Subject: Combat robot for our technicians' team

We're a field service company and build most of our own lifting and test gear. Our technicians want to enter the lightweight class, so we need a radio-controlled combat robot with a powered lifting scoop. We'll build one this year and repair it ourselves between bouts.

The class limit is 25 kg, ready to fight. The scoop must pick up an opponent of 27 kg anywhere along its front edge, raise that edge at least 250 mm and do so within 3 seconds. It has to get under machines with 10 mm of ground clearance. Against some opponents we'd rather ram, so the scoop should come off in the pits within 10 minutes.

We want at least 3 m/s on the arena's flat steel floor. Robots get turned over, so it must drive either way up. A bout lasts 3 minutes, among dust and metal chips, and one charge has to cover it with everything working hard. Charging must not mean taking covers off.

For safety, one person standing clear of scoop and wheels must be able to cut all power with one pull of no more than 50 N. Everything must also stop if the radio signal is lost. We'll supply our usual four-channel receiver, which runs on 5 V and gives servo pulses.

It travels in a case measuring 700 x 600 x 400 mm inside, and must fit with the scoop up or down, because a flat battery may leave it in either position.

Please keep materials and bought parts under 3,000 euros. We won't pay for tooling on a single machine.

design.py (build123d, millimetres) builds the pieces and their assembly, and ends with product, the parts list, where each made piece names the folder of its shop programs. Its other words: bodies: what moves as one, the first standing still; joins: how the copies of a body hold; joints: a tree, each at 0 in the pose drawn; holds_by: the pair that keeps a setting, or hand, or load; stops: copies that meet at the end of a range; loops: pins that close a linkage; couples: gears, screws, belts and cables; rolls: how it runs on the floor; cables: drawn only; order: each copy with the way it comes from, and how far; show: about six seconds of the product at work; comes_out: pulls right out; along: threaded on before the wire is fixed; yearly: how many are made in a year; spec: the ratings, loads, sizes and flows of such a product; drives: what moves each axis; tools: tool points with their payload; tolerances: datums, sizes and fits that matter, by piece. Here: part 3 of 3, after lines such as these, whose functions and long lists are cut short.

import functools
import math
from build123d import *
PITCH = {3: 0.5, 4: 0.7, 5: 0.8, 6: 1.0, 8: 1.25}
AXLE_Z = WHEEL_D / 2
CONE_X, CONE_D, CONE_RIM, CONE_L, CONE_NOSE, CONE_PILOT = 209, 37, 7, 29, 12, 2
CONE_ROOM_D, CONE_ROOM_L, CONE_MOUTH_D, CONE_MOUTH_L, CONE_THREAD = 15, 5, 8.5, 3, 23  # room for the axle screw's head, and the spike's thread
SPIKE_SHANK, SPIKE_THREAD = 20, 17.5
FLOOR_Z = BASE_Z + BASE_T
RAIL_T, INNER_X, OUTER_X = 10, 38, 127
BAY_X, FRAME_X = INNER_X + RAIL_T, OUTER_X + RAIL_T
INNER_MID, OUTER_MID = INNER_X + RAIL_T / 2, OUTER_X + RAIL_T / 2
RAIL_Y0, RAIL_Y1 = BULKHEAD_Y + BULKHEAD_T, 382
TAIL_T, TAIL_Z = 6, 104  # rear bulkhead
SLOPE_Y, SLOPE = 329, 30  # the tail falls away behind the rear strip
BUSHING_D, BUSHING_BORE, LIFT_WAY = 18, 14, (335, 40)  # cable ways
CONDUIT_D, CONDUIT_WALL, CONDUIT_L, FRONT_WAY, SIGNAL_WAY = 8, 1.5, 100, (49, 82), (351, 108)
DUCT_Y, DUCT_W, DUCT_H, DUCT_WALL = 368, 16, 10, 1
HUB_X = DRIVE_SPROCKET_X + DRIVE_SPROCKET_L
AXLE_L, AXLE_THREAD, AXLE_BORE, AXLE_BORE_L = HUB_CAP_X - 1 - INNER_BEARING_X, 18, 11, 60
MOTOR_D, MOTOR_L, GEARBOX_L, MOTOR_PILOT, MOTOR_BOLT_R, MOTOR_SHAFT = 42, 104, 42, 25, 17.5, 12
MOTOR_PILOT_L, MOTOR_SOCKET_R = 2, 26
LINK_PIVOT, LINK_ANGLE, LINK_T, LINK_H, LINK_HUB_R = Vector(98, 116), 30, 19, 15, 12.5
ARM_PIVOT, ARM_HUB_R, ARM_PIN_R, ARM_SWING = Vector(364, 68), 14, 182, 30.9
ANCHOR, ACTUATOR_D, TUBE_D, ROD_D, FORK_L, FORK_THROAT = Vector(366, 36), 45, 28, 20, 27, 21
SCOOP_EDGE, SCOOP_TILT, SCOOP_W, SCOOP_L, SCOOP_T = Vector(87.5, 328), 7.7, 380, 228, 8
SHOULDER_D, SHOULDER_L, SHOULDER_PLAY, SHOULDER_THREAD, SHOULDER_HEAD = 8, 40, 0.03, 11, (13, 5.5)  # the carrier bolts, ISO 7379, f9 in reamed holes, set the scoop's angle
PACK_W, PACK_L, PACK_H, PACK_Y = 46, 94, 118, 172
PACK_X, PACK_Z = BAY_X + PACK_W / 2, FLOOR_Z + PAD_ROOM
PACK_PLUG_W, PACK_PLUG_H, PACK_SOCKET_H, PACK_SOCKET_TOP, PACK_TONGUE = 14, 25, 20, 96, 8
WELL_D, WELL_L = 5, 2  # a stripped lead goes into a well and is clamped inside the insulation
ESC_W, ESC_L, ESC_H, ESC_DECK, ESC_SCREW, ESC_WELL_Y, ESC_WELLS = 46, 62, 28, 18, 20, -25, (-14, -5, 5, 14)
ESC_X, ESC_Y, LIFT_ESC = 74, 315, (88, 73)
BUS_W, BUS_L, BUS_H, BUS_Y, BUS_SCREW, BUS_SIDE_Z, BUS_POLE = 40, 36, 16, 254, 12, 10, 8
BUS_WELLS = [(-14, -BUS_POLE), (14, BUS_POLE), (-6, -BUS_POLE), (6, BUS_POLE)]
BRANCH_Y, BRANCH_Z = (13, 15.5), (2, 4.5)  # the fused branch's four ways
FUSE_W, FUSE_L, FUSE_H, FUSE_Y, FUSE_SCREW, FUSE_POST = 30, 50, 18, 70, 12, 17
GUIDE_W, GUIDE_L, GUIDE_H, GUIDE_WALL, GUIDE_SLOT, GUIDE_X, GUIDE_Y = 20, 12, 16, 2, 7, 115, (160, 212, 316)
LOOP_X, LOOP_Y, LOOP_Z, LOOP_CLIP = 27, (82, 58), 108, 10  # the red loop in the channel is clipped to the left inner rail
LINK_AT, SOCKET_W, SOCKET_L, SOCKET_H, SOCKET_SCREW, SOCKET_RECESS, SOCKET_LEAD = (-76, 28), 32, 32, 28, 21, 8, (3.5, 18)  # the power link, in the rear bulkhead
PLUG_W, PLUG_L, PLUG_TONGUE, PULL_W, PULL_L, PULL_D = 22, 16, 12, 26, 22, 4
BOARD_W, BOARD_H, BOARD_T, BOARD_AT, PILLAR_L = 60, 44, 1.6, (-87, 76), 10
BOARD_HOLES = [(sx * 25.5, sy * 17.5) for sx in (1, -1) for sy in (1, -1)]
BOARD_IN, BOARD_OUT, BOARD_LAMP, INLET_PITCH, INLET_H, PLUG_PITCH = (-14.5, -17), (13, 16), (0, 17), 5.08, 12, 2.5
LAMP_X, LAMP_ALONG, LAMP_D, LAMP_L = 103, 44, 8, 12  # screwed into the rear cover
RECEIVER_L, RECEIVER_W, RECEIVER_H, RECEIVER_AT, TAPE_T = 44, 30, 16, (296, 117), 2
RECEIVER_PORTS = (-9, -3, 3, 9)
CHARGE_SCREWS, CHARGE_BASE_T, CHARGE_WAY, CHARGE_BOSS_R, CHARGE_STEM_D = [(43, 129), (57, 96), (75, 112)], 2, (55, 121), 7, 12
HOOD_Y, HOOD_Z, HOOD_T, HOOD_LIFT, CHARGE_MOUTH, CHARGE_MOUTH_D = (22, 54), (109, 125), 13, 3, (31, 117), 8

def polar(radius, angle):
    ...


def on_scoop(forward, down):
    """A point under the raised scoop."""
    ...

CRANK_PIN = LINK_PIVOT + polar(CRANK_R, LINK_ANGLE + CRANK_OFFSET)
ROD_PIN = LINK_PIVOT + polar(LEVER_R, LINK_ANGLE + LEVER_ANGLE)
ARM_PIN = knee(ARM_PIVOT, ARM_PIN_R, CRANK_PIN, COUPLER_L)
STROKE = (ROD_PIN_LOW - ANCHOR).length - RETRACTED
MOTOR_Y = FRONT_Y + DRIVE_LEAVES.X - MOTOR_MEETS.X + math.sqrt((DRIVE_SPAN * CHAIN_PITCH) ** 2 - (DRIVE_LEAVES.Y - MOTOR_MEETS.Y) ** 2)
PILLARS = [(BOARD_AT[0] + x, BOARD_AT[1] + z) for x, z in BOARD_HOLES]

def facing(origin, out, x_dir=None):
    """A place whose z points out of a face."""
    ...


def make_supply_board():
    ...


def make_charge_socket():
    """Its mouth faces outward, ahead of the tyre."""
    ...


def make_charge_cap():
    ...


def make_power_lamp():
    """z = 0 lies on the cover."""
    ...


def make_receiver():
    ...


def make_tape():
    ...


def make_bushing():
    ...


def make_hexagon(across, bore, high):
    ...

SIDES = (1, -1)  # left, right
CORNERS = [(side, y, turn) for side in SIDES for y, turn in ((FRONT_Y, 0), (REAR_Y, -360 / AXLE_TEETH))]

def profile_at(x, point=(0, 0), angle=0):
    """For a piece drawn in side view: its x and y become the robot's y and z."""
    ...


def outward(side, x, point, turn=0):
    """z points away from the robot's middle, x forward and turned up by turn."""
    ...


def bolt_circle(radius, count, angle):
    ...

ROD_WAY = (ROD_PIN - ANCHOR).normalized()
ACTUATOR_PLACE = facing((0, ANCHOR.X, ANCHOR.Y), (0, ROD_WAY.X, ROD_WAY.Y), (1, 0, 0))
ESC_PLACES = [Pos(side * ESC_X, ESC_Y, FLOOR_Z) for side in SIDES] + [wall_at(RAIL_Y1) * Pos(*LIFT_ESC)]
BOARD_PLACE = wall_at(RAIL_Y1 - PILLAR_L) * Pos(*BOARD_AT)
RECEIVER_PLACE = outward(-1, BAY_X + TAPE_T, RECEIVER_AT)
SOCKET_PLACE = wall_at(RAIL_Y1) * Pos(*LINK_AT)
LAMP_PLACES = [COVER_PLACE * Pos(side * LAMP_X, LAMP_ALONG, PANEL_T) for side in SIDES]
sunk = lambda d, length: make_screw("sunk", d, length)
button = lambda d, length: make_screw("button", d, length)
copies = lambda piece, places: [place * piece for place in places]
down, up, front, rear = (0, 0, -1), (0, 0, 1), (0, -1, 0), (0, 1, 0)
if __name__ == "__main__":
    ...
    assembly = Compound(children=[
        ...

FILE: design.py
        profile_at(-FRAME_X) * make_charge_socket(),  # Charge socket-1
        outward(-1, FRAME_X + HOOD_LIFT + HOOD_T, CHARGE_MOUTH) * make_charge_cap(),  # Charge cap-1
        *copies(button(4, 12), [outward(-1, FRAME_X + CHARGE_BASE_T, point) for point in CHARGE_SCREWS]),  # Charge screw
        *copies(make_power_lamp(), LAMP_PLACES),  # Power lamp
        BOARD_PLACE * make_supply_board(),  # Supply board-1
        *copies(make_hexagon(5.5, 3, PILLAR_L), [facing((x, RAIL_Y1, z), front) for x, z in PILLARS]),  # Pillar
        *copies(sunk(3, 10), [facing((x, RAIL_Y1 + TAIL_T, z), rear) for x, z in PILLARS]),  # Pillar screw
        *copies(button(3, 6), [BOARD_PLACE * Pos(x, y, BOARD_T) for x, y in BOARD_HOLES]),  # Board screw
        RECEIVER_PLACE * make_receiver(),  # Receiver-1
        RECEIVER_PLACE * Pos(0, 0, -TAPE_T) * make_tape(),  # Receiver tape-1
        outward(1, BAY_X, LIFT_WAY) * make_bushing(),  # Cable bushing-1
    ])


def named(name, *numbers):
    return [f"{name}-{n}" for n in numbers]


def some(name, first, last):
    return named(name, *range(first, last + 1))


def made(material, finish, **more):
    return {"material": material, "finish": finish, **more}


def thread(d, start, end, male=False):
    return {"male": male, "d": d, "pitch": PITCH[d], "from": list(start), "to": list(end)}


def in_side(point):
    return [0, point.X, point.Y]


def put(copies, way=None, travel=40):
    step = {"put": [copies] if isinstance(copies, str) else copies}
    return {**step, "from": list(way), "travel": travel} if way else step


def group(name, *steps):
    return {"group": name, "steps": list(steps)}


def lead(d, colour, *corners, last="frame"):
    """A wire through its corners, bent at 3.3 diameters."""
    points = [Vector(c) for c in corners]
    ways = [(b - a).normalized() for a, b in zip(points, points[1:])]
    through = [(points[0], ways[0])]
    for corner, a, b in zip(points[1:], ways, ways[1:]):
        back = 3.3 * d * math.tan(math.radians(a.get_angle(b)) / 2)
        through += [(corner - a * back, a), (corner + b * back, b)]
    through.append((points[-1], ways[-1]))
    through = [stop for stop, after in zip(through, through[1:]) if (after[0] - stop[0]).length > 1] + through[-1:]
    bodies = ["frame"] * (len(through) - 1) + [last]
    return {"d": d, "finish": f"{colour} rubber", "through": [[body, [round(v, 2) for v in p], [round(v, 3) for v in way]] for body, (p, way) in zip(bodies, through)]}


def spot(place, *point):
    return (place * Pos(*point)).position


ALU, ALU_HARD, ALLOY = "aluminium 6061-T6", "aluminium 7075-T6", "alloy steel 42CrMo4"
WHITE, BRIGHT, BLACKENED = "#e6ebe6 plastic", "stainless steel", "blackened steel"
MADE = {
    **{name: made(ALU, "aluminium") for name in (
        "Base plate", "Left inner rail", "Right inner rail", "Left outer rail", "Right outer rail", "Front bulkhead", "Rear bulkhead", "Cross member",
        "Plate spacer", "Standoff", "Axle spacer", "Hub", "Motor plate", "Link block", "Pivot block", "Arm boss", "Anchor spacer", "Scoop beam", "Battery bar")},
    **{name: made("PC", WHITE) for name in ("Left deck", "Right deck", "Rear strip", "Rear cover", "Side panel", "Scoop", "Left cheek", "Right cheek")},
    **{name: made(ALU_HARD, "aluminium") for name in ("Left link", "Right link", "Arm", "Carrier")},
    **{name: made("steel C45", BLACKENED) for name in ("Axle sprocket", "Drive sprocket", "Motor sprocket", "Bearing ring", "Hub cap", "Coupler plate")},
    **{name: made(ALLOY, "steel") for name in ("Coupler pin", "Link pin", "Pivot pin")},
    "Axle": made(ALLOY, "steel", threads=[thread(8, (0, 0, AXLE_L), (0, 0, AXLE_L - AXLE_THREAD))]),
    "Cone": made(ALU, "aluminium", threads=[thread(8, (0, 0, CONE_L - CONE_MOUTH_L), (0, 0, CONE_L - CONE_THREAD))]),
    "Spike": made(ALLOY, BLACKENED, threads=[thread(8, (0, 0, -SPIKE_SHANK), (0, 0, SPIKE_THREAD - SPIKE_SHANK), True)]),
    "Front plate": made(ALU, "#1f1b20 paint"),
    "Lip": made("stainless steel 304", "stainless steel"),
    **{name: made("acetal (POM)", "black plastic") for name in ("Chain slider", "Chain roller")},
    "Conduit": made("PVC", "black plastic"),
    **{name: made("phosphor bronze", "bronze") for name in ("Bush", "Pivot bush")},
    "Battery strap": made("aluminium 5052-H32", "aluminium"),
    "Battery pad": made("foam", "dark grey foam"),
    "Supply board": made("FR4", "green plastic"),
}
WHEEL = "solid rubber wheel 150 x 50 on a ribbed polyolefin rim, bored 34, four bolt holes"
GEARMOTOR = "brushed DC gear motor 24 V, 400 W for 3 minutes, 42 mm, 16:1 planetary, 1000 rpm, 12 mm keyed shaft"
ACTUATOR = "in-line linear actuator 24 V, 200 W for 3 minutes, 45 mm case with a 775 motor and 25:1 planetary, 2500 N at 24 mm/s, 70 mm stroke, self-locking Tr12x3 screw, built-in adjustable limit switches"
POWER_LINK = "removable power link for two circuits, keyed four-pole panel socket and plug with two separate bridges and a pull loop, XT90 contacts, 90 A a circuit, 40 N to part"
CHARGE_SOCKET = "keyed four-pole charge socket 5 A, right-angle, with flange and dust cap"
BOUGHT = {
    **{name: {"bought": size, "finish": BRIGHT} for name, size in {
        "Base screw": "ISO10642 M5x16", "Bulkhead screw": "ISO10642 M5x16", "Cross screw": "ISO10642 M4x20", "Plate screw": "ISO7380 M6x40", "Centre screw": "ISO7380 M6x40",
        "Lip screw": "ISO7380 M4x12", "Deck screw": "ISO7380 M3x10", "Cover screw": "ISO7380 M3x10", "Standoff screw": "ISO10642 M4x20", "Panel screw": "ISO7380 M4x12",
        "Cone screw": "ISO4762 M4x25", "Motor screw": "ISO10642 M4x12", "Shaft screw": "ISO7380 M5x10", "Slider screw": "ISO7380 M5x25", "Block screw": "ISO4762 M6x16",
        "Tongue screw": "ISO7380 M4x20", "Axle screw": "ISO7380 M8x20", "Tension screw": "ISO4762 M6x16", "Tension washer": "ISO7089 M6", "Boss bolt": "ISO4762 M5x55", "Boss nut": "ISO7040 M5",
        "Link screw": "ISO4762 M4x25", "Shoulder washer": "ISO7089 M8", "Carrier washer": "ISO7089 M6", "Carrier nut": "ISO7040 M6", "Scoop washer": "ISO7089 M6", "Scoop screw": "ISO7380 M6x20",
        "Cheek washer": "ISO7089 M5", "Cheek screw": "ISO7380 M5x20", "Beam screw": "ISO7380 M6x16", "Bar screw": "ISO10642 M4x12", "Charge screw": "ISO7380 M4x12",
        "Strap screw": "ISO7380 M4x10", "Unit screw": "ISO10642 M4x12", "Socket screw": "ISO10642 M4x12", "Pillar screw": "ISO10642 M3x10", "Board screw": "ISO7380 M3x6"}.items()},
    "Wheel screw": {"bought": "ISO4762 M4x50", "finish": BLACKENED},
    "Carrier bolt": {"bought": "hexagon socket shoulder screw ISO 7379, 8 f9 x 40, M6", "material": "stainless steel", "finish": BRIGHT,
                     "threads": [thread(6, (0, 0, -SHOULDER_L), (0, 0, -SHOULDER_L - SHOULDER_THREAD), True)]},
    **{name: {"bought": "ISO2338 5x20", "finish": "steel"} for name in ("Rail dowel", "Block dowel", "Link dowel")},
    "Clip": {"bought": "DIN6799 8", "finish": BLACKENED},
    "Bearing inner": {"bought": "BEARING 6003"},
    "Bearing outer": {"bought": "BEARING 6003"},
    "Centre washer": {"bought": "large washer ISO 7093, 6.4 x 18 x 1.6", "material": "steel", "finish": BRIGHT},
    "Shaft washer": {"bought": "large washer ISO 7093, 5.3 x 15 x 1.2", "material": "steel", "finish": BRIGHT},
    "Short key": {"bought": "parallel key DIN 6885 A 5x5x12", "material": "steel", "finish": "steel"},
    "Long key": {"bought": "parallel key DIN 6885 A 5x5x40", "material": "steel", "finish": "steel"},
    "Motor key": {"bought": "parallel key DIN 6885 A 4x4x10", "material": "steel", "finish": "steel"},

    "Tyre": {"bought": WHEEL, "material": "rubber", "finish": "#35343a rubber", "grams": 380},
    "Rim": {"bought": WHEEL, "material": "PP", "finish": "#a4a6b4 plastic", "grams": 200},
    "Drive chain": {"bought": "roller chain ANSI 35, 46 links with a connecting link", "material": "steel", "finish": BLACKENED, "grams": 145},
    "Axle chain": {"bought": "roller chain ANSI 35, 64 links with a connecting link", "material": "steel", "finish": BLACKENED, "grams": 200},
    "Gearmotor": {"bought": GEARMOTOR, "material": "steel", "finish": "black paint", "grams": 680,
                  "threads": [thread(4, bolt.position, bolt.position - Vector(0, 0, 9)) for bolt in bolt_circle(MOTOR_BOLT_R, 4, 45)]},
    "Motor shaft": {"bought": GEARMOTOR, "material": "steel", "finish": "steel", "grams": 40, "threads": [thread(5, (0, 0, HUB_X - FRAME_X - 0.25), (0, 0, HUB_X - FRAME_X - 11.25))]},
    "Actuator": {"bought": ACTUATOR, "material": "steel", "finish": "black paint", "grams": 1150},
    "Actuator rod": {"bought": ACTUATOR, "material": "steel", "finish": "steel", "grams": 300},
    "Battery": {"bought": "NiCd battery pack 24 V 3 Ah, 20 sub-C cells, 80 A peak, with keyed socket; its two charge pins lie behind a 5 A fuse and a blocking diode", "material": "steel", "finish": "#17171a plastic", "grams": 1300},
    "Battery plug": {"bought": "keyed right-angle battery plug, two poles of 60 A and two charge pins", "material": "PA6", "finish": "black plastic", "grams": 12},  # all poles lie in its one tongue
    "Speed controller": {"bought": "reversing speed controller for brushed motors 24 V 60 A, with brake, current limit, signal-loss failsafe and finger-safe clamp terminals", "material": "aluminium", "finish": "dark grey paint", "grams": 120,
                         "threads": [thread(4, (0, way * ESC_SCREW, 0), (0, way * ESC_SCREW, 9)) for way in (1, -1)]},
    "Bus block": {"bought": "covered two-pole distribution block 100 A, finger-safe clamp terminals, with a small branch behind a 2 A blade fuse", "material": "PA6", "finish": "black plastic", "grams": 60,
                  "threads": [thread(4, (0, way * BUS_SCREW, 0), (0, way * BUS_SCREW, 9)) for way in (1, -1)]},
    "Fuse": {"bought": "bolt-down fuse 50 A 32 V in its covered holder", "material": "PA6", "finish": "black plastic", "grams": 45,
             "threads": [thread(4, (0, way * FUSE_SCREW, 0), (0, way * FUSE_SCREW, 9)) for way in (1, -1)]},
    "Power link socket": {"bought": POWER_LINK, "material": "PA6", "finish": "black plastic", "grams": 35,
                          "threads": [thread(4, (way * SOCKET_SCREW, 0, 0), (way * SOCKET_SCREW, 0, SOCKET_RECESS)) for way in (1, -1)]},
    "Power link plug": {"bought": POWER_LINK, "material": "PA6", "finish": "red plastic", "grams": 25},
    "Charge base": {"bought": CHARGE_SOCKET, "material": "PA6", "finish": "#45434c plastic", "grams": 7},
    "Charge socket": {"bought": CHARGE_SOCKET, "material": "PA6", "finish": "#2f6fc4 plastic", "grams": 10},
    "Charge cap": {"bought": CHARGE_SOCKET, "material": "PA6", "finish": "#2f6fc4 plastic", "grams": 1},
    "Power lamp": {"bought": "LED panel lamp 24 V 15 mA with its resistor, domed, M8", "material": "PC", "finish": "green plastic", "grams": 3, "threads": [thread(LAMP_D, (0, 0, 0), (0, 0, -LAMP_L), True)]},
    "Receiver": {"bought": "radio receiver 4 channels 5 V with failsafe", "material": "ABS", "finish": "black plastic", "grams": 30},
    "Receiver tape": {"bought": "double-sided foam tape 40 x 26 x 2", "material": "foam", "finish": "dark grey foam", "grams": 1},
    "Pillar": {"bought": "hexagon pillar M3 x 10, tapped through", "material": "brass", "finish": "brass", "threads": [thread(3, (0, 0, 0), (0, 0, PILLAR_L))]},
    "Cable bushing": {"bought": "nylon snap bushing for an 18 mm hole", "material": "PA6", "finish": "black plastic"},
    "Cable guide": {"bought": "self-adhesive nylon cable guide, 16 x 7 opening", "material": "PA6", "finish": "black plastic"},
    "Loop clip": {"bought": "self-adhesive nylon cable clip for a 4 mm lead", "material": "PA6", "finish": "black plastic"},
    "Cable duct": {"bought": "self-adhesive PVC mini trunking 16 x 10, 100 long", "material": "PVC", "finish": "black plastic"},
}

# ---- What turns, and how it goes together
WHEELS = ["left front wheel", "left rear wheel", "right front wheel", "right rear wheel"]
MOTORS = ["left motor", "right motor"]
X, UP, DOWN, FRONT, REAR = (1, 0, 0), (0, 0, 1), (0, 0, -1), (0, -1, 0), (0, 1, 0)
OUT, IN = {1: X, -1: (-1, 0, 0)}, {1: (-1, 0, 0), -1: X}
SCOOP_UP, COVER_UP = in_side(polar(1, 90 + SCOOP_TILT)), in_side(polar(1, 90 - SLOPE))


def outer_stack(n):
    """What carries the long key's torque or fills its place on axle n."""
    return f"Drive sprocket-{(n + 1) // 2}" if n % 2 else f"Axle spacer-{n // 2}"


def wheel_body(n):
    single = [f"{name}-{n}" for name in ("Axle", "Short key", "Long key", "Axle sprocket", "Hub", "Rim", "Tyre", "Hub cap", "Axle screw", "Cone", "Spike")]
    return single + [outer_stack(n)] + named("Bearing inner", n, n + 4) + named("Bearing ring", n, n + 4) + some("Wheel screw", 4 * n - 3, 4 * n) + some("Cone screw", 3 * n - 2, 3 * n)


def axle_steps_in(n, side):
    """The bearings are pressed onto the axle by their inner rings; it then slips into the inner rail by hand."""
    key_way = in_side(polar(1, 180 - CORNERS[n - 1][2]))
    return [group(f"axle {n}", put(f"Axle-{n}"), put([f"Bearing inner-{n}", f"Bearing outer-{n}"], IN[side], 15), put(f"Short key-{n}", key_way, 10),
                  put(f"Axle sprocket-{n}", OUT[side], 105), put(f"Bearing ring-{n}", OUT[side], 90), put([f"Bearing inner-{n + 4}", f"Bearing outer-{n + 4}"], OUT[side], 90)),
            put(f"@axle {n}", OUT[side], 120)]


def wheel_steps(n, side):
    out = OUT[side]
    return [group(f"wheel {n}", put(f"Hub-{n}"), put([f"Rim-{n}", f"Tyre-{n}"], out, 60), put(some("Wheel screw", 4 * n - 3, 4 * n), out, 60)),
            put(f"@wheel {n}", out, 70), put(f"Hub cap-{n}", out, 15), put(f"Axle screw-{n}", out, 30),
            put(f"Cone-{n}", out, 15), put(some("Cone screw", 3 * n - 2, 3 * n), out, 45), put(f"Spike-{n}", out, 25)]


def side_steps(k, side, name):
    """The axles of one side, and the outer rail that slips over their bearings."""
    out, axles, four = OUT[side], (2 * k - 1, 2 * k), (4 * k - 3, 4 * k)
    steps = [step for n in axles for step in axle_steps_in(n, side)]
    return steps + [group(f"{name} rail", put(f"{name} outer rail-1"), put(some("Rail dowel", 4 * k - 1, 4 * k), DOWN, 20), put(some("Standoff", *four), out, 10),
                          put(some("Standoff screw", *four), IN[side], 25), put(f"Chain slider-{k}", IN[side], 10), put(named("Slider screw", *axles), out, 30)),
                    put(f"@{name} rail", out, 190), {"put": [f"Axle chain-{k}"], "in_place": "wound"}]


def drive_steps(k, side):
    """The gearmotor goes in from outside on its plate, which is pulled rearward and clamped once the chain is on."""
    out, axles = OUT[side], (2 * k - 1, 2 * k)
    steps = [group(f"motor {k}", put([f"Gearmotor-{k}", f"Motor shaft-{k}"]), put(f"Motor key-{k}", REAR, 10), put(f"Motor plate-{k}", out, 20), put(some("Motor screw", 4 * k - 3, 4 * k), out, 20),
                   put(f"Motor sprocket-{k}", out, 20), put(f"Shaft washer-{k}", out, 10), put(f"Shaft screw-{k}", out, 15)),
             put(f"@motor {k}", out, 180)]
    for n in axles:
        steps += [put(f"Bearing ring-{n + 4}", out, 75), put(f"Long key-{n}", in_side(polar(1, 180 - CORNERS[n - 1][2])), 10), put(outer_stack(n), out, 75)]
    return steps + [{"put": [f"Drive chain-{k}"], "in_place": "wound"}, put(named("Tension washer", *axles), out, 10), put(named("Tension screw", *axles), out, 25), put(named("Chain roller", *axles), out, 65)]


def block_steps(k, side):
    """One side's link block and pivot block get their dowels on the bench."""
    return [group(f"{name} {k}", put(f"{name}-{k}"), put(some("Block dowel", first, first + 1), OUT[side], 15)) for name, first in (("Link block", 4 * k - 3), ("Pivot block", 4 * k - 1))]


ORDER = [
    group("link", put("Right link-1"), put(some("Link dowel", 1, 2), X, 15), put("Left link-1", X, 15), put(some("Link screw", 1, 2), X),
          put(named("Bush", 1, 3, 5), X, 15), put(named("Bush", 2, 4, 6), OUT[-1], 15), put(["Actuator-1", "Actuator rod-1"], REAR), put("Coupler pin-3", X, 50)),
    group("arm", put("Arm-1"), put("Arm boss-1", X, 10), put(["Pivot bush-1", "Bush-7"], X, 30), put("Arm boss-2", OUT[-1], 10), put(["Pivot bush-2", "Bush-8"], OUT[-1], 30),
          put(some("Boss bolt", 1, 2), X, 60), put(some("Boss nut", 1, 2), OUT[-1], 15)),
    *block_steps(1, 1), *block_steps(2, -1),
    group("chassis", put("Right inner rail-1"), put("@Link block 2", X, 15), put("@Pivot block 2", X, 15), put("Cross member-1", X, 10),
          put(some("Block screw", 5, 8), OUT[-1]), put(some("Cross screw", 3, 4), OUT[-1]),
          put(["Link pin-1", *some("Pivot pin", 1, 2)], X, 90), put("Anchor spacer-2", X, 70), put("@link", X, 70), put("@arm", X, 70), put("Anchor spacer-1", X),
          put("Coupler plate-2", OUT[-1], 20), put("Coupler plate-1", X, 20), put(some("Coupler pin", 1, 2), X, 50),
          put("@Link block 1", X), put("@Pivot block 1", X), put(some("Clip", 1, 8), UP, 15),
          put("Left inner rail-1", X), put(some("Block screw", 1, 4), X), put(some("Cross screw", 1, 2), X), put(named("Rail dowel", 1, 2, 5, 6), DOWN, 20),
          put("Cable bushing-1", X, 15), put(some("Conduit", 1, 2), X, 105), put(some("Loop clip", 1, 2), UP, 10),
          put("Battery strap-1", X, 10), put(some("Strap screw", 1, 2), X, 60), put("Battery strap-2", OUT[-1], 10), put(some("Strap screw", 3, 4), OUT[-1], 60),
          put("Receiver tape-1", OUT[-1], 10), put("Receiver-1", OUT[-1], 10), *side_steps(1, 1, "Left"), *side_steps(2, -1, "Right")),
    put("Base plate-1"), put([*some("Speed controller", 1, 2), *some("Bus block", 1, 2), *some("Fuse", 1, 2), *some("Battery pad", 1, 2), *some("Cable guide", 1, 6), "Cable duct-1"], UP, 10),
    put(some("Unit screw", 1, 12), DOWN, 20),
    put("@chassis", UP, 40), put(some("Base screw", 1, 16), DOWN, 20),
    put("Front bulkhead-1", FRONT), put(some("Bulkhead screw", 1, 8), FRONT, 20), put(some("Base screw", 17, 18), DOWN, 20), put("Tongue screw-1", X, 25), put("Tongue screw-2", OUT[-1], 25),
    group("tail", put("Rear bulkhead-1"), put(["Speed controller-3", "Power link socket-1", *some("Pillar", 1, 4)], FRONT, 10),
          put(some("Unit screw", 13, 14) + some("Socket screw", 1, 2) + some("Pillar screw", 1, 4), REAR, 20), put("Supply board-1", FRONT, 10), put(some("Board screw", 1, 4), FRONT, 10)),
    put("@tail", REAR, 50), put(some("Bulkhead screw", 9, 16), REAR, 20),
    *drive_steps(1, 1), *drive_steps(2, -1),
    put(["Charge base-1", "Charge socket-1", "Charge cap-1"], OUT[-1], 20), put(some("Charge screw", 1, 3), OUT[-1], 25),
    *[step for n, (side, _, _) in enumerate(CORNERS, 1) for step in wheel_steps(n, side)],
    put("Side panel-1", X, 70), put(some("Panel screw", 1, 4), X, 20), put("Side panel-2", OUT[-1], 70), put(some("Panel screw", 5, 8), OUT[-1], 20),
    put(some("Battery", 1, 2), UP, 130), put(some("Battery pad", 3, 4), UP, 20), put(some("Battery bar", 1, 2), UP, 20), put(some("Bar screw", 1, 4), UP, 15), put(some("Battery plug", 1, 2), UP, 30),
    put(["Left deck-1", "Right deck-1", "Rear strip-1"], UP, 20), put(some("Deck screw", 1, 12), UP, 15),
    group("cover", put("Rear cover-1"), put(some("Power lamp", 1, 2), COVER_UP, 15)),
    put("@cover", COVER_UP, 20), put(some("Cover screw", 1, 4), COVER_UP, 15),
    put(some("Plate spacer", 1, 6), FRONT, 10), put("Front plate-1", FRONT, 20), put(some("Centre washer", 1, 2), FRONT, 10), put(some("Plate screw", 1, 4) + some("Centre screw", 1, 2), FRONT, 45),
    put("Lip-1", FRONT, 20), put(some("Lip screw", 1, 6), FRONT, 15),
    put("Carrier-1", X, 10), put("Carrier-2", OUT[-1], 10), put(some("Shoulder washer", 1, 3), X, 10), put(some("Carrier bolt", 1, 3), X, 55),
    put(some("Carrier washer", 1, 3), OUT[-1], 15), put(some("Carrier nut", 1, 3), OUT[-1], 15),
    put("Scoop beam-1", SCOOP_UP, 30), put(some("Beam screw", 1, 4), SCOOP_UP, 40), put("Left cheek-1", X, 15), put("Right cheek-1", OUT[-1], 15),
    put("Scoop-1", SCOOP_UP, 20), put(some("Scoop washer", 1, 2) + some("Cheek washer", 1, 4), SCOOP_UP, 10), put(some("Scoop screw", 1, 2) + some("Cheek screw", 1, 4), SCOOP_UP, 25),
    put("Power link plug-1", REAR, 30),
]

MAIN, MOTOR_WIRE, CHARGE, THIN, FINE = 5, 4, 3.5, 2, 1.5  # 10 and 12 AWG, twin 20 AWG, servo lead, and 22 AWG
PLUG_Y, PLUG_FRONT, PLUG_Z = PACK_Y - (PACK_L + PACK_PLUG_W) / 2, PACK_Y - PACK_L / 2 - PACK_PLUG_W + 0.5, PACK_Z + PACK_SOCKET_TOP
FUSE_IN, FUSE_OUT, FUSE_Z = FUSE_Y + FUSE_POST, FUSE_Y - FUSE_POST, FLOOR_Z + FUSE_H
BUS_TOP, BUS_SIDE, BUS_Z = FLOOR_Z + BUS_H - WELL_L, ESC_X + BUS_W / 2, FLOOR_Z + BUS_SIDE_Z
ESC_FRONT, ESC_TOP = ESC_Y + ESC_WELL_Y, FLOOR_Z + ESC_DECK - WELL_L
INNER_LANE, OUTER_LANE = GUIDE_X - 4, GUIDE_X + 4


def on_side(side, corners):
    return [(side * x, y, z) for x, y, z in corners]


def side_wiring(side):
    """One circuit: pack plus to its fuse, through the link to the bus block; pack minus to the bus block; then controller and gearmotor."""
    (apart, low), link_x = SOCKET_LEAD, side * LINK_AT[0] + SOCKET_W / 2
    plus = [(PACK_X, PLUG_FRONT, PLUG_Z + 11), (PACK_X, FUSE_IN, PLUG_Z + 11), (PACK_X, FUSE_IN, FUSE_Z)]
    to_link = [(PACK_X, FUSE_OUT, FUSE_Z), (PACK_X, FUSE_OUT, 48), (110, FUSE_OUT, 48), (OUTER_LANE, 96, BUS_Z), (OUTER_LANE, 330, BUS_Z), (OUTER_LANE, DUCT_Y + apart, low), (link_x, DUCT_Y + apart, low)]
    from_link = [(link_x, DUCT_Y - apart, low), (INNER_LANE, DUCT_Y - apart, low), (INNER_LANE, 330, BUS_Z), (INNER_LANE, BUS_Y + BUS_POLE, BUS_Z), (BUS_SIDE - WELL_L, BUS_Y + BUS_POLE, BUS_Z)]
    minus = [(PACK_X, PLUG_FRONT, PLUG_Z + 18), (PACK_X, FUSE_Y, PLUG_Z + 18), (97, FUSE_Y, BUS_Z), (INNER_LANE, 140, BUS_Z), (INNER_LANE, BUS_Y - BUS_POLE, BUS_Z), (BUS_SIDE - WELL_L, BUS_Y - BUS_POLE, BUS_Z)]
    wires = [lead(MAIN, colour, *on_side(side, corners)) for colour, corners in (("red", plus), ("red", to_link), ("red", from_link), ("black", minus))]
    for (x, y), colour in zip(BUS_WELLS, ("black", "red")):
        wires.append(lead(MOTOR_WIRE, colour, *[(side * ESC_X + x, *p) for p in ((BUS_Y + y, BUS_TOP), (BUS_Y + y, 44), (ESC_FRONT, 44), (ESC_FRONT, ESC_TOP))]))
    for x, colour in zip(ESC_WELLS[1:3], ("blue", "yellow")):
        wires.append(lead(MOTOR_WIRE, colour, *[(side * (ESC_X + x), *p) for p in ((ESC_FRONT, ESC_TOP), (ESC_FRONT, AXLE_Z), (MOTOR_Y + MOTOR_SOCKET_R - WELL_L, AXLE_Z))]))
    return wires


def branch(side, way, level):
    """The first corners of a thin lead from the bus block's fused branch, along the floor beside the controller."""
    y, z, lane = BUS_Y + BRANCH_Y[way < 0], FLOOR_Z + BRANCH_Z[level], BUS_SIDE + 7.2 + 1.1 * way
    return on_side(side, [(BUS_SIDE, y, z), (lane, y, z), (lane, 330, z)])


def lamp_wiring(side, place):
    wires = []
    for way, colour in ((1, "black"), (-1, "red")):
        floor, x = branch(side, way, 0), side * (96.4 + 1.1 * way)
        wires.append(lead(FINE, colour, *floor, (floor[-1][0], 351, floor[-1][2]), (x, 349, 40), (x, 349, 90), spot(place, side * way, 0, -LAMP_L - 8), spot(place, side * way, 0, -LAMP_L)))
    return wires


def charge_wiring():
    """A twin lead from each battery plug to the charge socket; the left one makes the red loop."""
    z, (stem_y, stem_z), stem_x = PLUG_Z + 4, CHARGE_WAY, 2 - OUTER_X
    left = PACK_X - PACK_PLUG_W / 2 + 2
    loop = [(x, y, LOOP_Z) for x, y in ((left, LOOP_Y[0]), (LOOP_X, LOOP_Y[0]), (LOOP_X, LOOP_Y[1]), (66, LOOP_Y[1]))]
    return [lead(CHARGE, "#a01828", (left, PLUG_FRONT, z), *loop, (66, *FRONT_WAY), (-80, *FRONT_WAY), (-105, stem_y - 2, stem_z), (stem_x, stem_y - 2, stem_z)),
            lead(CHARGE, "#a01828", (-PACK_X - PACK_PLUG_W / 2, PLUG_Y, z), (-100, PLUG_Y, z), (-110, stem_y + 2, stem_z), (stem_x, stem_y + 2, stem_z))]


def lift_wiring():
    wells = [spot(ESC_PLACES[2], x, ESC_WELL_Y, ESC_DECK - WELL_L) for x in ESC_WELLS]
    wires = []
    for well, (x, y), colour in zip((wells[0], wells[3]), BUS_WELLS[2:], ("black", "red")):
        wires.append(lead(MOTOR_WIRE, colour, well, (well.X, 282, well.Z), (ESC_X + x, BUS_Y + y, well.Z + 1), (ESC_X + x, BUS_Y + y, BUS_TOP)))
    for well, way, colour in zip(wells[1:3], (-1, 1), ("blue", "yellow")):
        end = spot(ACTUATOR_PLACE, ACTUATOR_D / 2 + 2, 0, ANCHOR.X - LIFT_WAY[0] + way * 3)
        wires.append(lead(3, colour, well, (well.X, end.Y, 44), (62, end.Y, 43), (INNER_MID, end.Y, LIFT_WAY[1]), (32, end.Y, end.Z), end, last="actuator"))
    return wires


def radio_wiring():
    ports = [spot(RECEIVER_PLACE, -RECEIVER_L / 2 - 2, y, RECEIVER_H / 2) for y in RECEIVER_PORTS]
    inputs = [spot(place, 0, 1 - ESC_WELL_Y, ESC_DECK) for place in ESC_PLACES]
    y, z = SIGNAL_WAY
    wires = []
    for way, colour in ((1, "black"), (-1, "red")):
        inlet, floor = spot(BOARD_PLACE, BOARD_IN[0] + way * INLET_PITCH / 2, BOARD_IN[1], BOARD_T + INLET_H), branch(-1, -way, 1)
        wires.append(lead(FINE, colour, *floor, (floor[-1][0], 345, floor[-1][2]), (floor[-1][0], 345, inlet.Z), inlet))
    for way, colour in ((1, "black"), (-1, "red")):
        outlet = spot(BOARD_PLACE, BOARD_OUT[0] + way * PLUG_PITCH / 2, BOARD_OUT[1], BOARD_T)
        port = ports[0] + Vector(way * PLUG_PITCH / 2, 0, 0)
        wires.append(lead(THIN, colour, outlet, (outlet.X, 352, outlet.Z), (port.X, 328, port.Z), port))
    aerial = spot(RECEIVER_PLACE, RECEIVER_L / 2 + 2, RECEIVER_PORTS[-1], RECEIVER_H / 2)
    return wires + [
        lead(THIN, "orange", ports[1], (ports[1].X, 327, ports[1].Z), (-84, 336, ports[1].Z - 8), (inputs[1].X, inputs[1].Y, 60), inputs[1]),
        lead(THIN, "orange", ports[2], (ports[2].X, 330, ports[2].Z), (-62, y - 1.2, z), (68, y - 1.2, z), (68, 343, 47), inputs[0] + Vector(0, 0, 8), inputs[0]),
        lead(THIN, "orange", ports[3], (ports[3].X, 330, ports[3].Z), (-66, y + 1.2, z), (60, y + 1.2, z), (74, 352, z + 4), (inputs[2].X, 345, inputs[2].Z), inputs[2]),
        lead(1.2, "grey", aerial, (aerial.X, 235, aerial.Z), (-103, 228, 128), (-103, 125, 128)),
    ]


CABLES = [*side_wiring(1), *side_wiring(-1), *lamp_wiring(1, LAMP_PLACES[0]), *lamp_wiring(-1, LAMP_PLACES[1]), *charge_wiring(), *lift_wiring(), *radio_wiring()]

product = {
    "name": "Lightweight combat robot with lifting scoop",
    "yearly": 1,
    "pieces": {**{name: {"folder": name.lower().replace(" ", "_"), **piece} for name, piece in MADE.items()}, **BOUGHT},
    "bodies": {
        "frame": ["Base plate-1"],
        **{name: wheel_body(n) for n, name in enumerate(WHEELS, 1)},
        **{name: [f"{part}-{k}" for part in ("Motor shaft", "Motor key", "Motor sprocket", "Shaft washer", "Shaft screw")] for k, name in enumerate(MOTORS, 1)},
        "link plug": ["Power link plug-1"],
        "actuator": ["Actuator-1"],
        "rod": ["Actuator rod-1", "Coupler pin-3", *some("Clip", 5, 6)],
        "link": ["Left link-1", "Right link-1", *some("Link screw", 1, 2), *some("Link dowel", 1, 2), *some("Bush", 1, 6)],
        "coupler": [*some("Coupler plate", 1, 2), *some("Coupler pin", 1, 2), *some("Clip", 1, 4)],
        "arm": ["Arm-1", "Scoop-1", "Scoop beam-1", "Left cheek-1", "Right cheek-1", *some("Bush", 7, 8), *some("Beam screw", 1, 4),
                *[copy for name in ("Shoulder washer", "Carrier bolt", "Carrier washer", "Carrier nut") for copy in some(name, 1, 3)],
                *[copy for name in ("Arm boss", "Boss bolt", "Boss nut", "Pivot bush", "Carrier") for copy in some(name, 1, 2)],
                *some("Scoop washer", 1, 2), *some("Scoop screw", 1, 2), *some("Cheek washer", 1, 4), *some("Cheek screw", 1, 4)],
    },
    # Threads in metal, the spikes' too, get medium threadlocker; screws that touch plastics have a nylon patch instead. Neither is listed as a join
    # A plug is gripped by its sprung contacts; a battery plug is also shut in by the deck.
    "joins": [
        *[[f"Bush-{n}", "Arm-1" if n > 6 else ("Right link-1", "Left link-1")[n % 2], "press"] for n in range(1, 9)],
        *[[f"Pivot bush-{n}", seat, "press"] for n in (1, 2) for seat in (f"Arm boss-{n}", "Arm-1")],
        *[[f"Bearing inner-{n}", f"Axle-{(n - 1) % 4 + 1}", "press"] for n in range(1, 9)],
        *[[f"Rail dowel-{n + 1}", f"{('Left', 'Right')[n // 4]} {('inner', 'outer')[n // 2 % 2]} rail-1", "press"] for n in range(8)],
        *[[f"Block dowel-{n + 1}", f"{('Link', 'Pivot')[n // 2 % 2]} block-{n // 4 + 1}", "press"] for n in range(8)],
        *[[f"Link dowel-{n}", "Right link-1", "press"] for n in (1, 2)],
        ["Cable bushing-1", "Left inner rail-1", "snap"],
        *[[copy, "Left inner rail-1", "glue"] for copy in some("Conduit", 1, 2) + some("Loop clip", 1, 2)],
        *[[copy, "Base plate-1", "glue"] for copy in some("Cable guide", 1, 6) + ["Cable duct-1"]],
        *[[f"Battery pad-{n}", on, "glue"] for n, on in enumerate(("Base plate-1", "Base plate-1", "Battery-1", "Battery-2"), 1)],
        ["Receiver tape-1", "Right inner rail-1", "glue"],
        ["Receiver-1", "Receiver tape-1", "glue"],
    ],
    "joints": [
        *[{"name": name, "type": "hinge", "on": "frame", "moves": name, "at": [side * OUTER_MID, y, AXLE_Z], "axis": X} for name, (side, y, _) in zip(WHEELS, CORNERS)],
        *[{"name": name, "type": "hinge", "on": "frame", "moves": name, "at": [side * FRAME_X, MOTOR_Y, AXLE_Z], "axis": X} for name, side in zip(MOTORS, SIDES)],
        {"name": "actuator swing", "type": "hinge", "on": "frame", "moves": "actuator", "at": in_side(ANCHOR), "axis": X},
        {"name": "lift", "type": "slide", "on": "actuator", "moves": "rod", "at": in_side(ROD_PIN - ROD_WAY * (FORK_L + 20)), "axis": in_side(ROD_WAY), "range": [0, STROKE]},
        {"name": "front link", "type": "hinge", "on": "frame", "moves": "link", "at": in_side(LINK_PIVOT), "axis": X},
        {"name": "coupler", "type": "hinge", "on": "link", "moves": "coupler", "at": in_side(CRANK_PIN), "axis": X},
        {"name": "arm", "type": "hinge", "on": "frame", "moves": "arm", "at": in_side(ARM_PIVOT), "axis": X},
        {"name": "power link", "type": "slide", "on": "frame", "moves": "link plug", "at": list(spot(SOCKET_PLACE, 0, 0, SOCKET_RECESS)), "axis": REAR,
         "range": [0, PLUG_TONGUE + SOCKET_RECESS + TAIL_T], "comes_out": True, "holds_by": ["Power link plug-1", "Power link socket-1"]},
    ],
    "loops": [{"between": ["rod", "link"], "at": in_side(ROD_PIN), "axis": X}, {"between": ["coupler", "arm"], "at": in_side(ARM_PIN), "axis": X}],
    # The actuator's switches cut it off just short of both stops; the range runs up to them
    "stops": [{"joint": "lift", "at": 0, "between": ["Actuator rod-1", "Actuator-1"]}, {"joint": "lift", "at": STROKE, "between": ["Arm-1", "Front plate-1"]}],
    "couples": [
        *[{"follows": MOTORS[k - 1], "drive": WHEELS[2 * k - 2], "between": [f"Motor sprocket-{k}", f"Drive sprocket-{k}"], "belt": f"Drive chain-{k}"} for k in (1, 2)],
        *[{"follows": WHEELS[2 * k - 1], "drive": WHEELS[2 * k - 2], "between": named("Axle sprocket", 2 * k, 2 * k - 1), "belt": f"Axle chain-{k}"} for k in (1, 2)],
    ],
    "rolls": {"along": FRONT, "wheels": [[name, f"Tyre-{n}"] for n, name in enumerate(WHEELS, 1)]},
    # Each side: 0.29 N m at 13,000 rpm through 16:1 and 22:11 gives 8 N m for one bout, which just spins the tyres; 500 rpm without load is 3.9 m/s.
    #   The chain pulls 240 N at 12 mm from the gearbox's face; the tyres slip before it can pull much more for long.
    # Lift: 0.16 N m at 12,000 rpm through 25:1 (0.85) and the screw (0.36) gives 2500 N at 24 mm/s, a stroke in 2.7 s; 27 kg at the scoop's edge asks 1800 N at most.
    "drives": [
        *[{"joint": WHEELS[2 * k - 2], "by": [f"Gearmotor-{k}", f"Motor shaft-{k}"], "rated": 8, "peak": 16, "speed": 3000} for k in (1, 2)],
        {"joint": "lift", "by": ["Actuator-1", "Actuator rod-1"], "rated": 2500, "peak": 4000, "speed": 24},
    ],
    "tools": [{"on": "Scoop-1", "at": in_side(on_scoop(SCOOP_L - 10, -SCOOP_T)), "payload_kg": 27}],
    # Two 24 V rails that are never joined, each from its own NiCd pack: plug, 50 A fuse, its own bridge in the removable link (90 A), bus block; all in 10 AWG.
    #   The link is the stop: one pull at the tail opens both rails, and leaves live only the leads from the packs to it.
    #   Left rail, 33 A rated and 59 A for seconds: left gearmotor by controller 1 (22 A, limited to 42 A, 12 AWG);
    #     actuator by controller 3 (11 A, limited to 17 A, 16 AWG), whose own limit switches end the stroke.
    #   Right rail, 22 A rated and 42 A at most: right gearmotor by controller 2 (12 AWG).
    #   Each bus block has a branch behind its own 2 A fuse (22 AWG): it lights that rail's power lamp, and on the right it also feeds the supply board.
    # 5 V rail: the supply board, 40 mA, feeds the receiver.
    #   Signals: one servo lead from the receiver to each controller; their grounds are all that the two rails share. All three stop when the radio signal is lost. The grey wire is the aerial.
    # Charging, 3 A a pack: a twin lead from the blue socket to each battery plug. The packs' diodes keep these leads dead, and their 5 A fuses guard them.
    "cables": CABLES,
    # The floor is wired before the chassis goes on, and the power link's plug goes in last of all.
    # Service: both chains of a side are tensioned with only its side panel off; a gearmotor comes out on its plate once the rear wheel is off; packs and fuses from under a deck;
    #   controllers and board with the tail off; the scoop with beam and carriers after three bolts, which leaves nothing ahead of the front plate but the lip.
    "order": ORDER,
    # At first assembly the reamer is run through arm and carriers, clamped together, so that all three shoulder screws go in by hand.
    "tolerances": {"together": [["Arm", "Carrier"]]},
    "show": [
        {"move": {"lift": STROKE}, "seconds": 2.8},
        {"move": {"roll": 350}, "seconds": 0.7},
        {"move": {"lift": 0}, "seconds": 2.8},
        {"move": {"roll": 0}, "seconds": 0.7},
    ],
    "spec": {"grams": 24800, "volts": 24, "loads": [{"on": "Scoop-1", "newtons": 265, "way": DOWN, "at": [x, *in_side(on_scoop(SCOOP_L - 10, -SCOOP_T))[1:]]} for x in (0, SCOOP_W / 2 - 10)]},
}
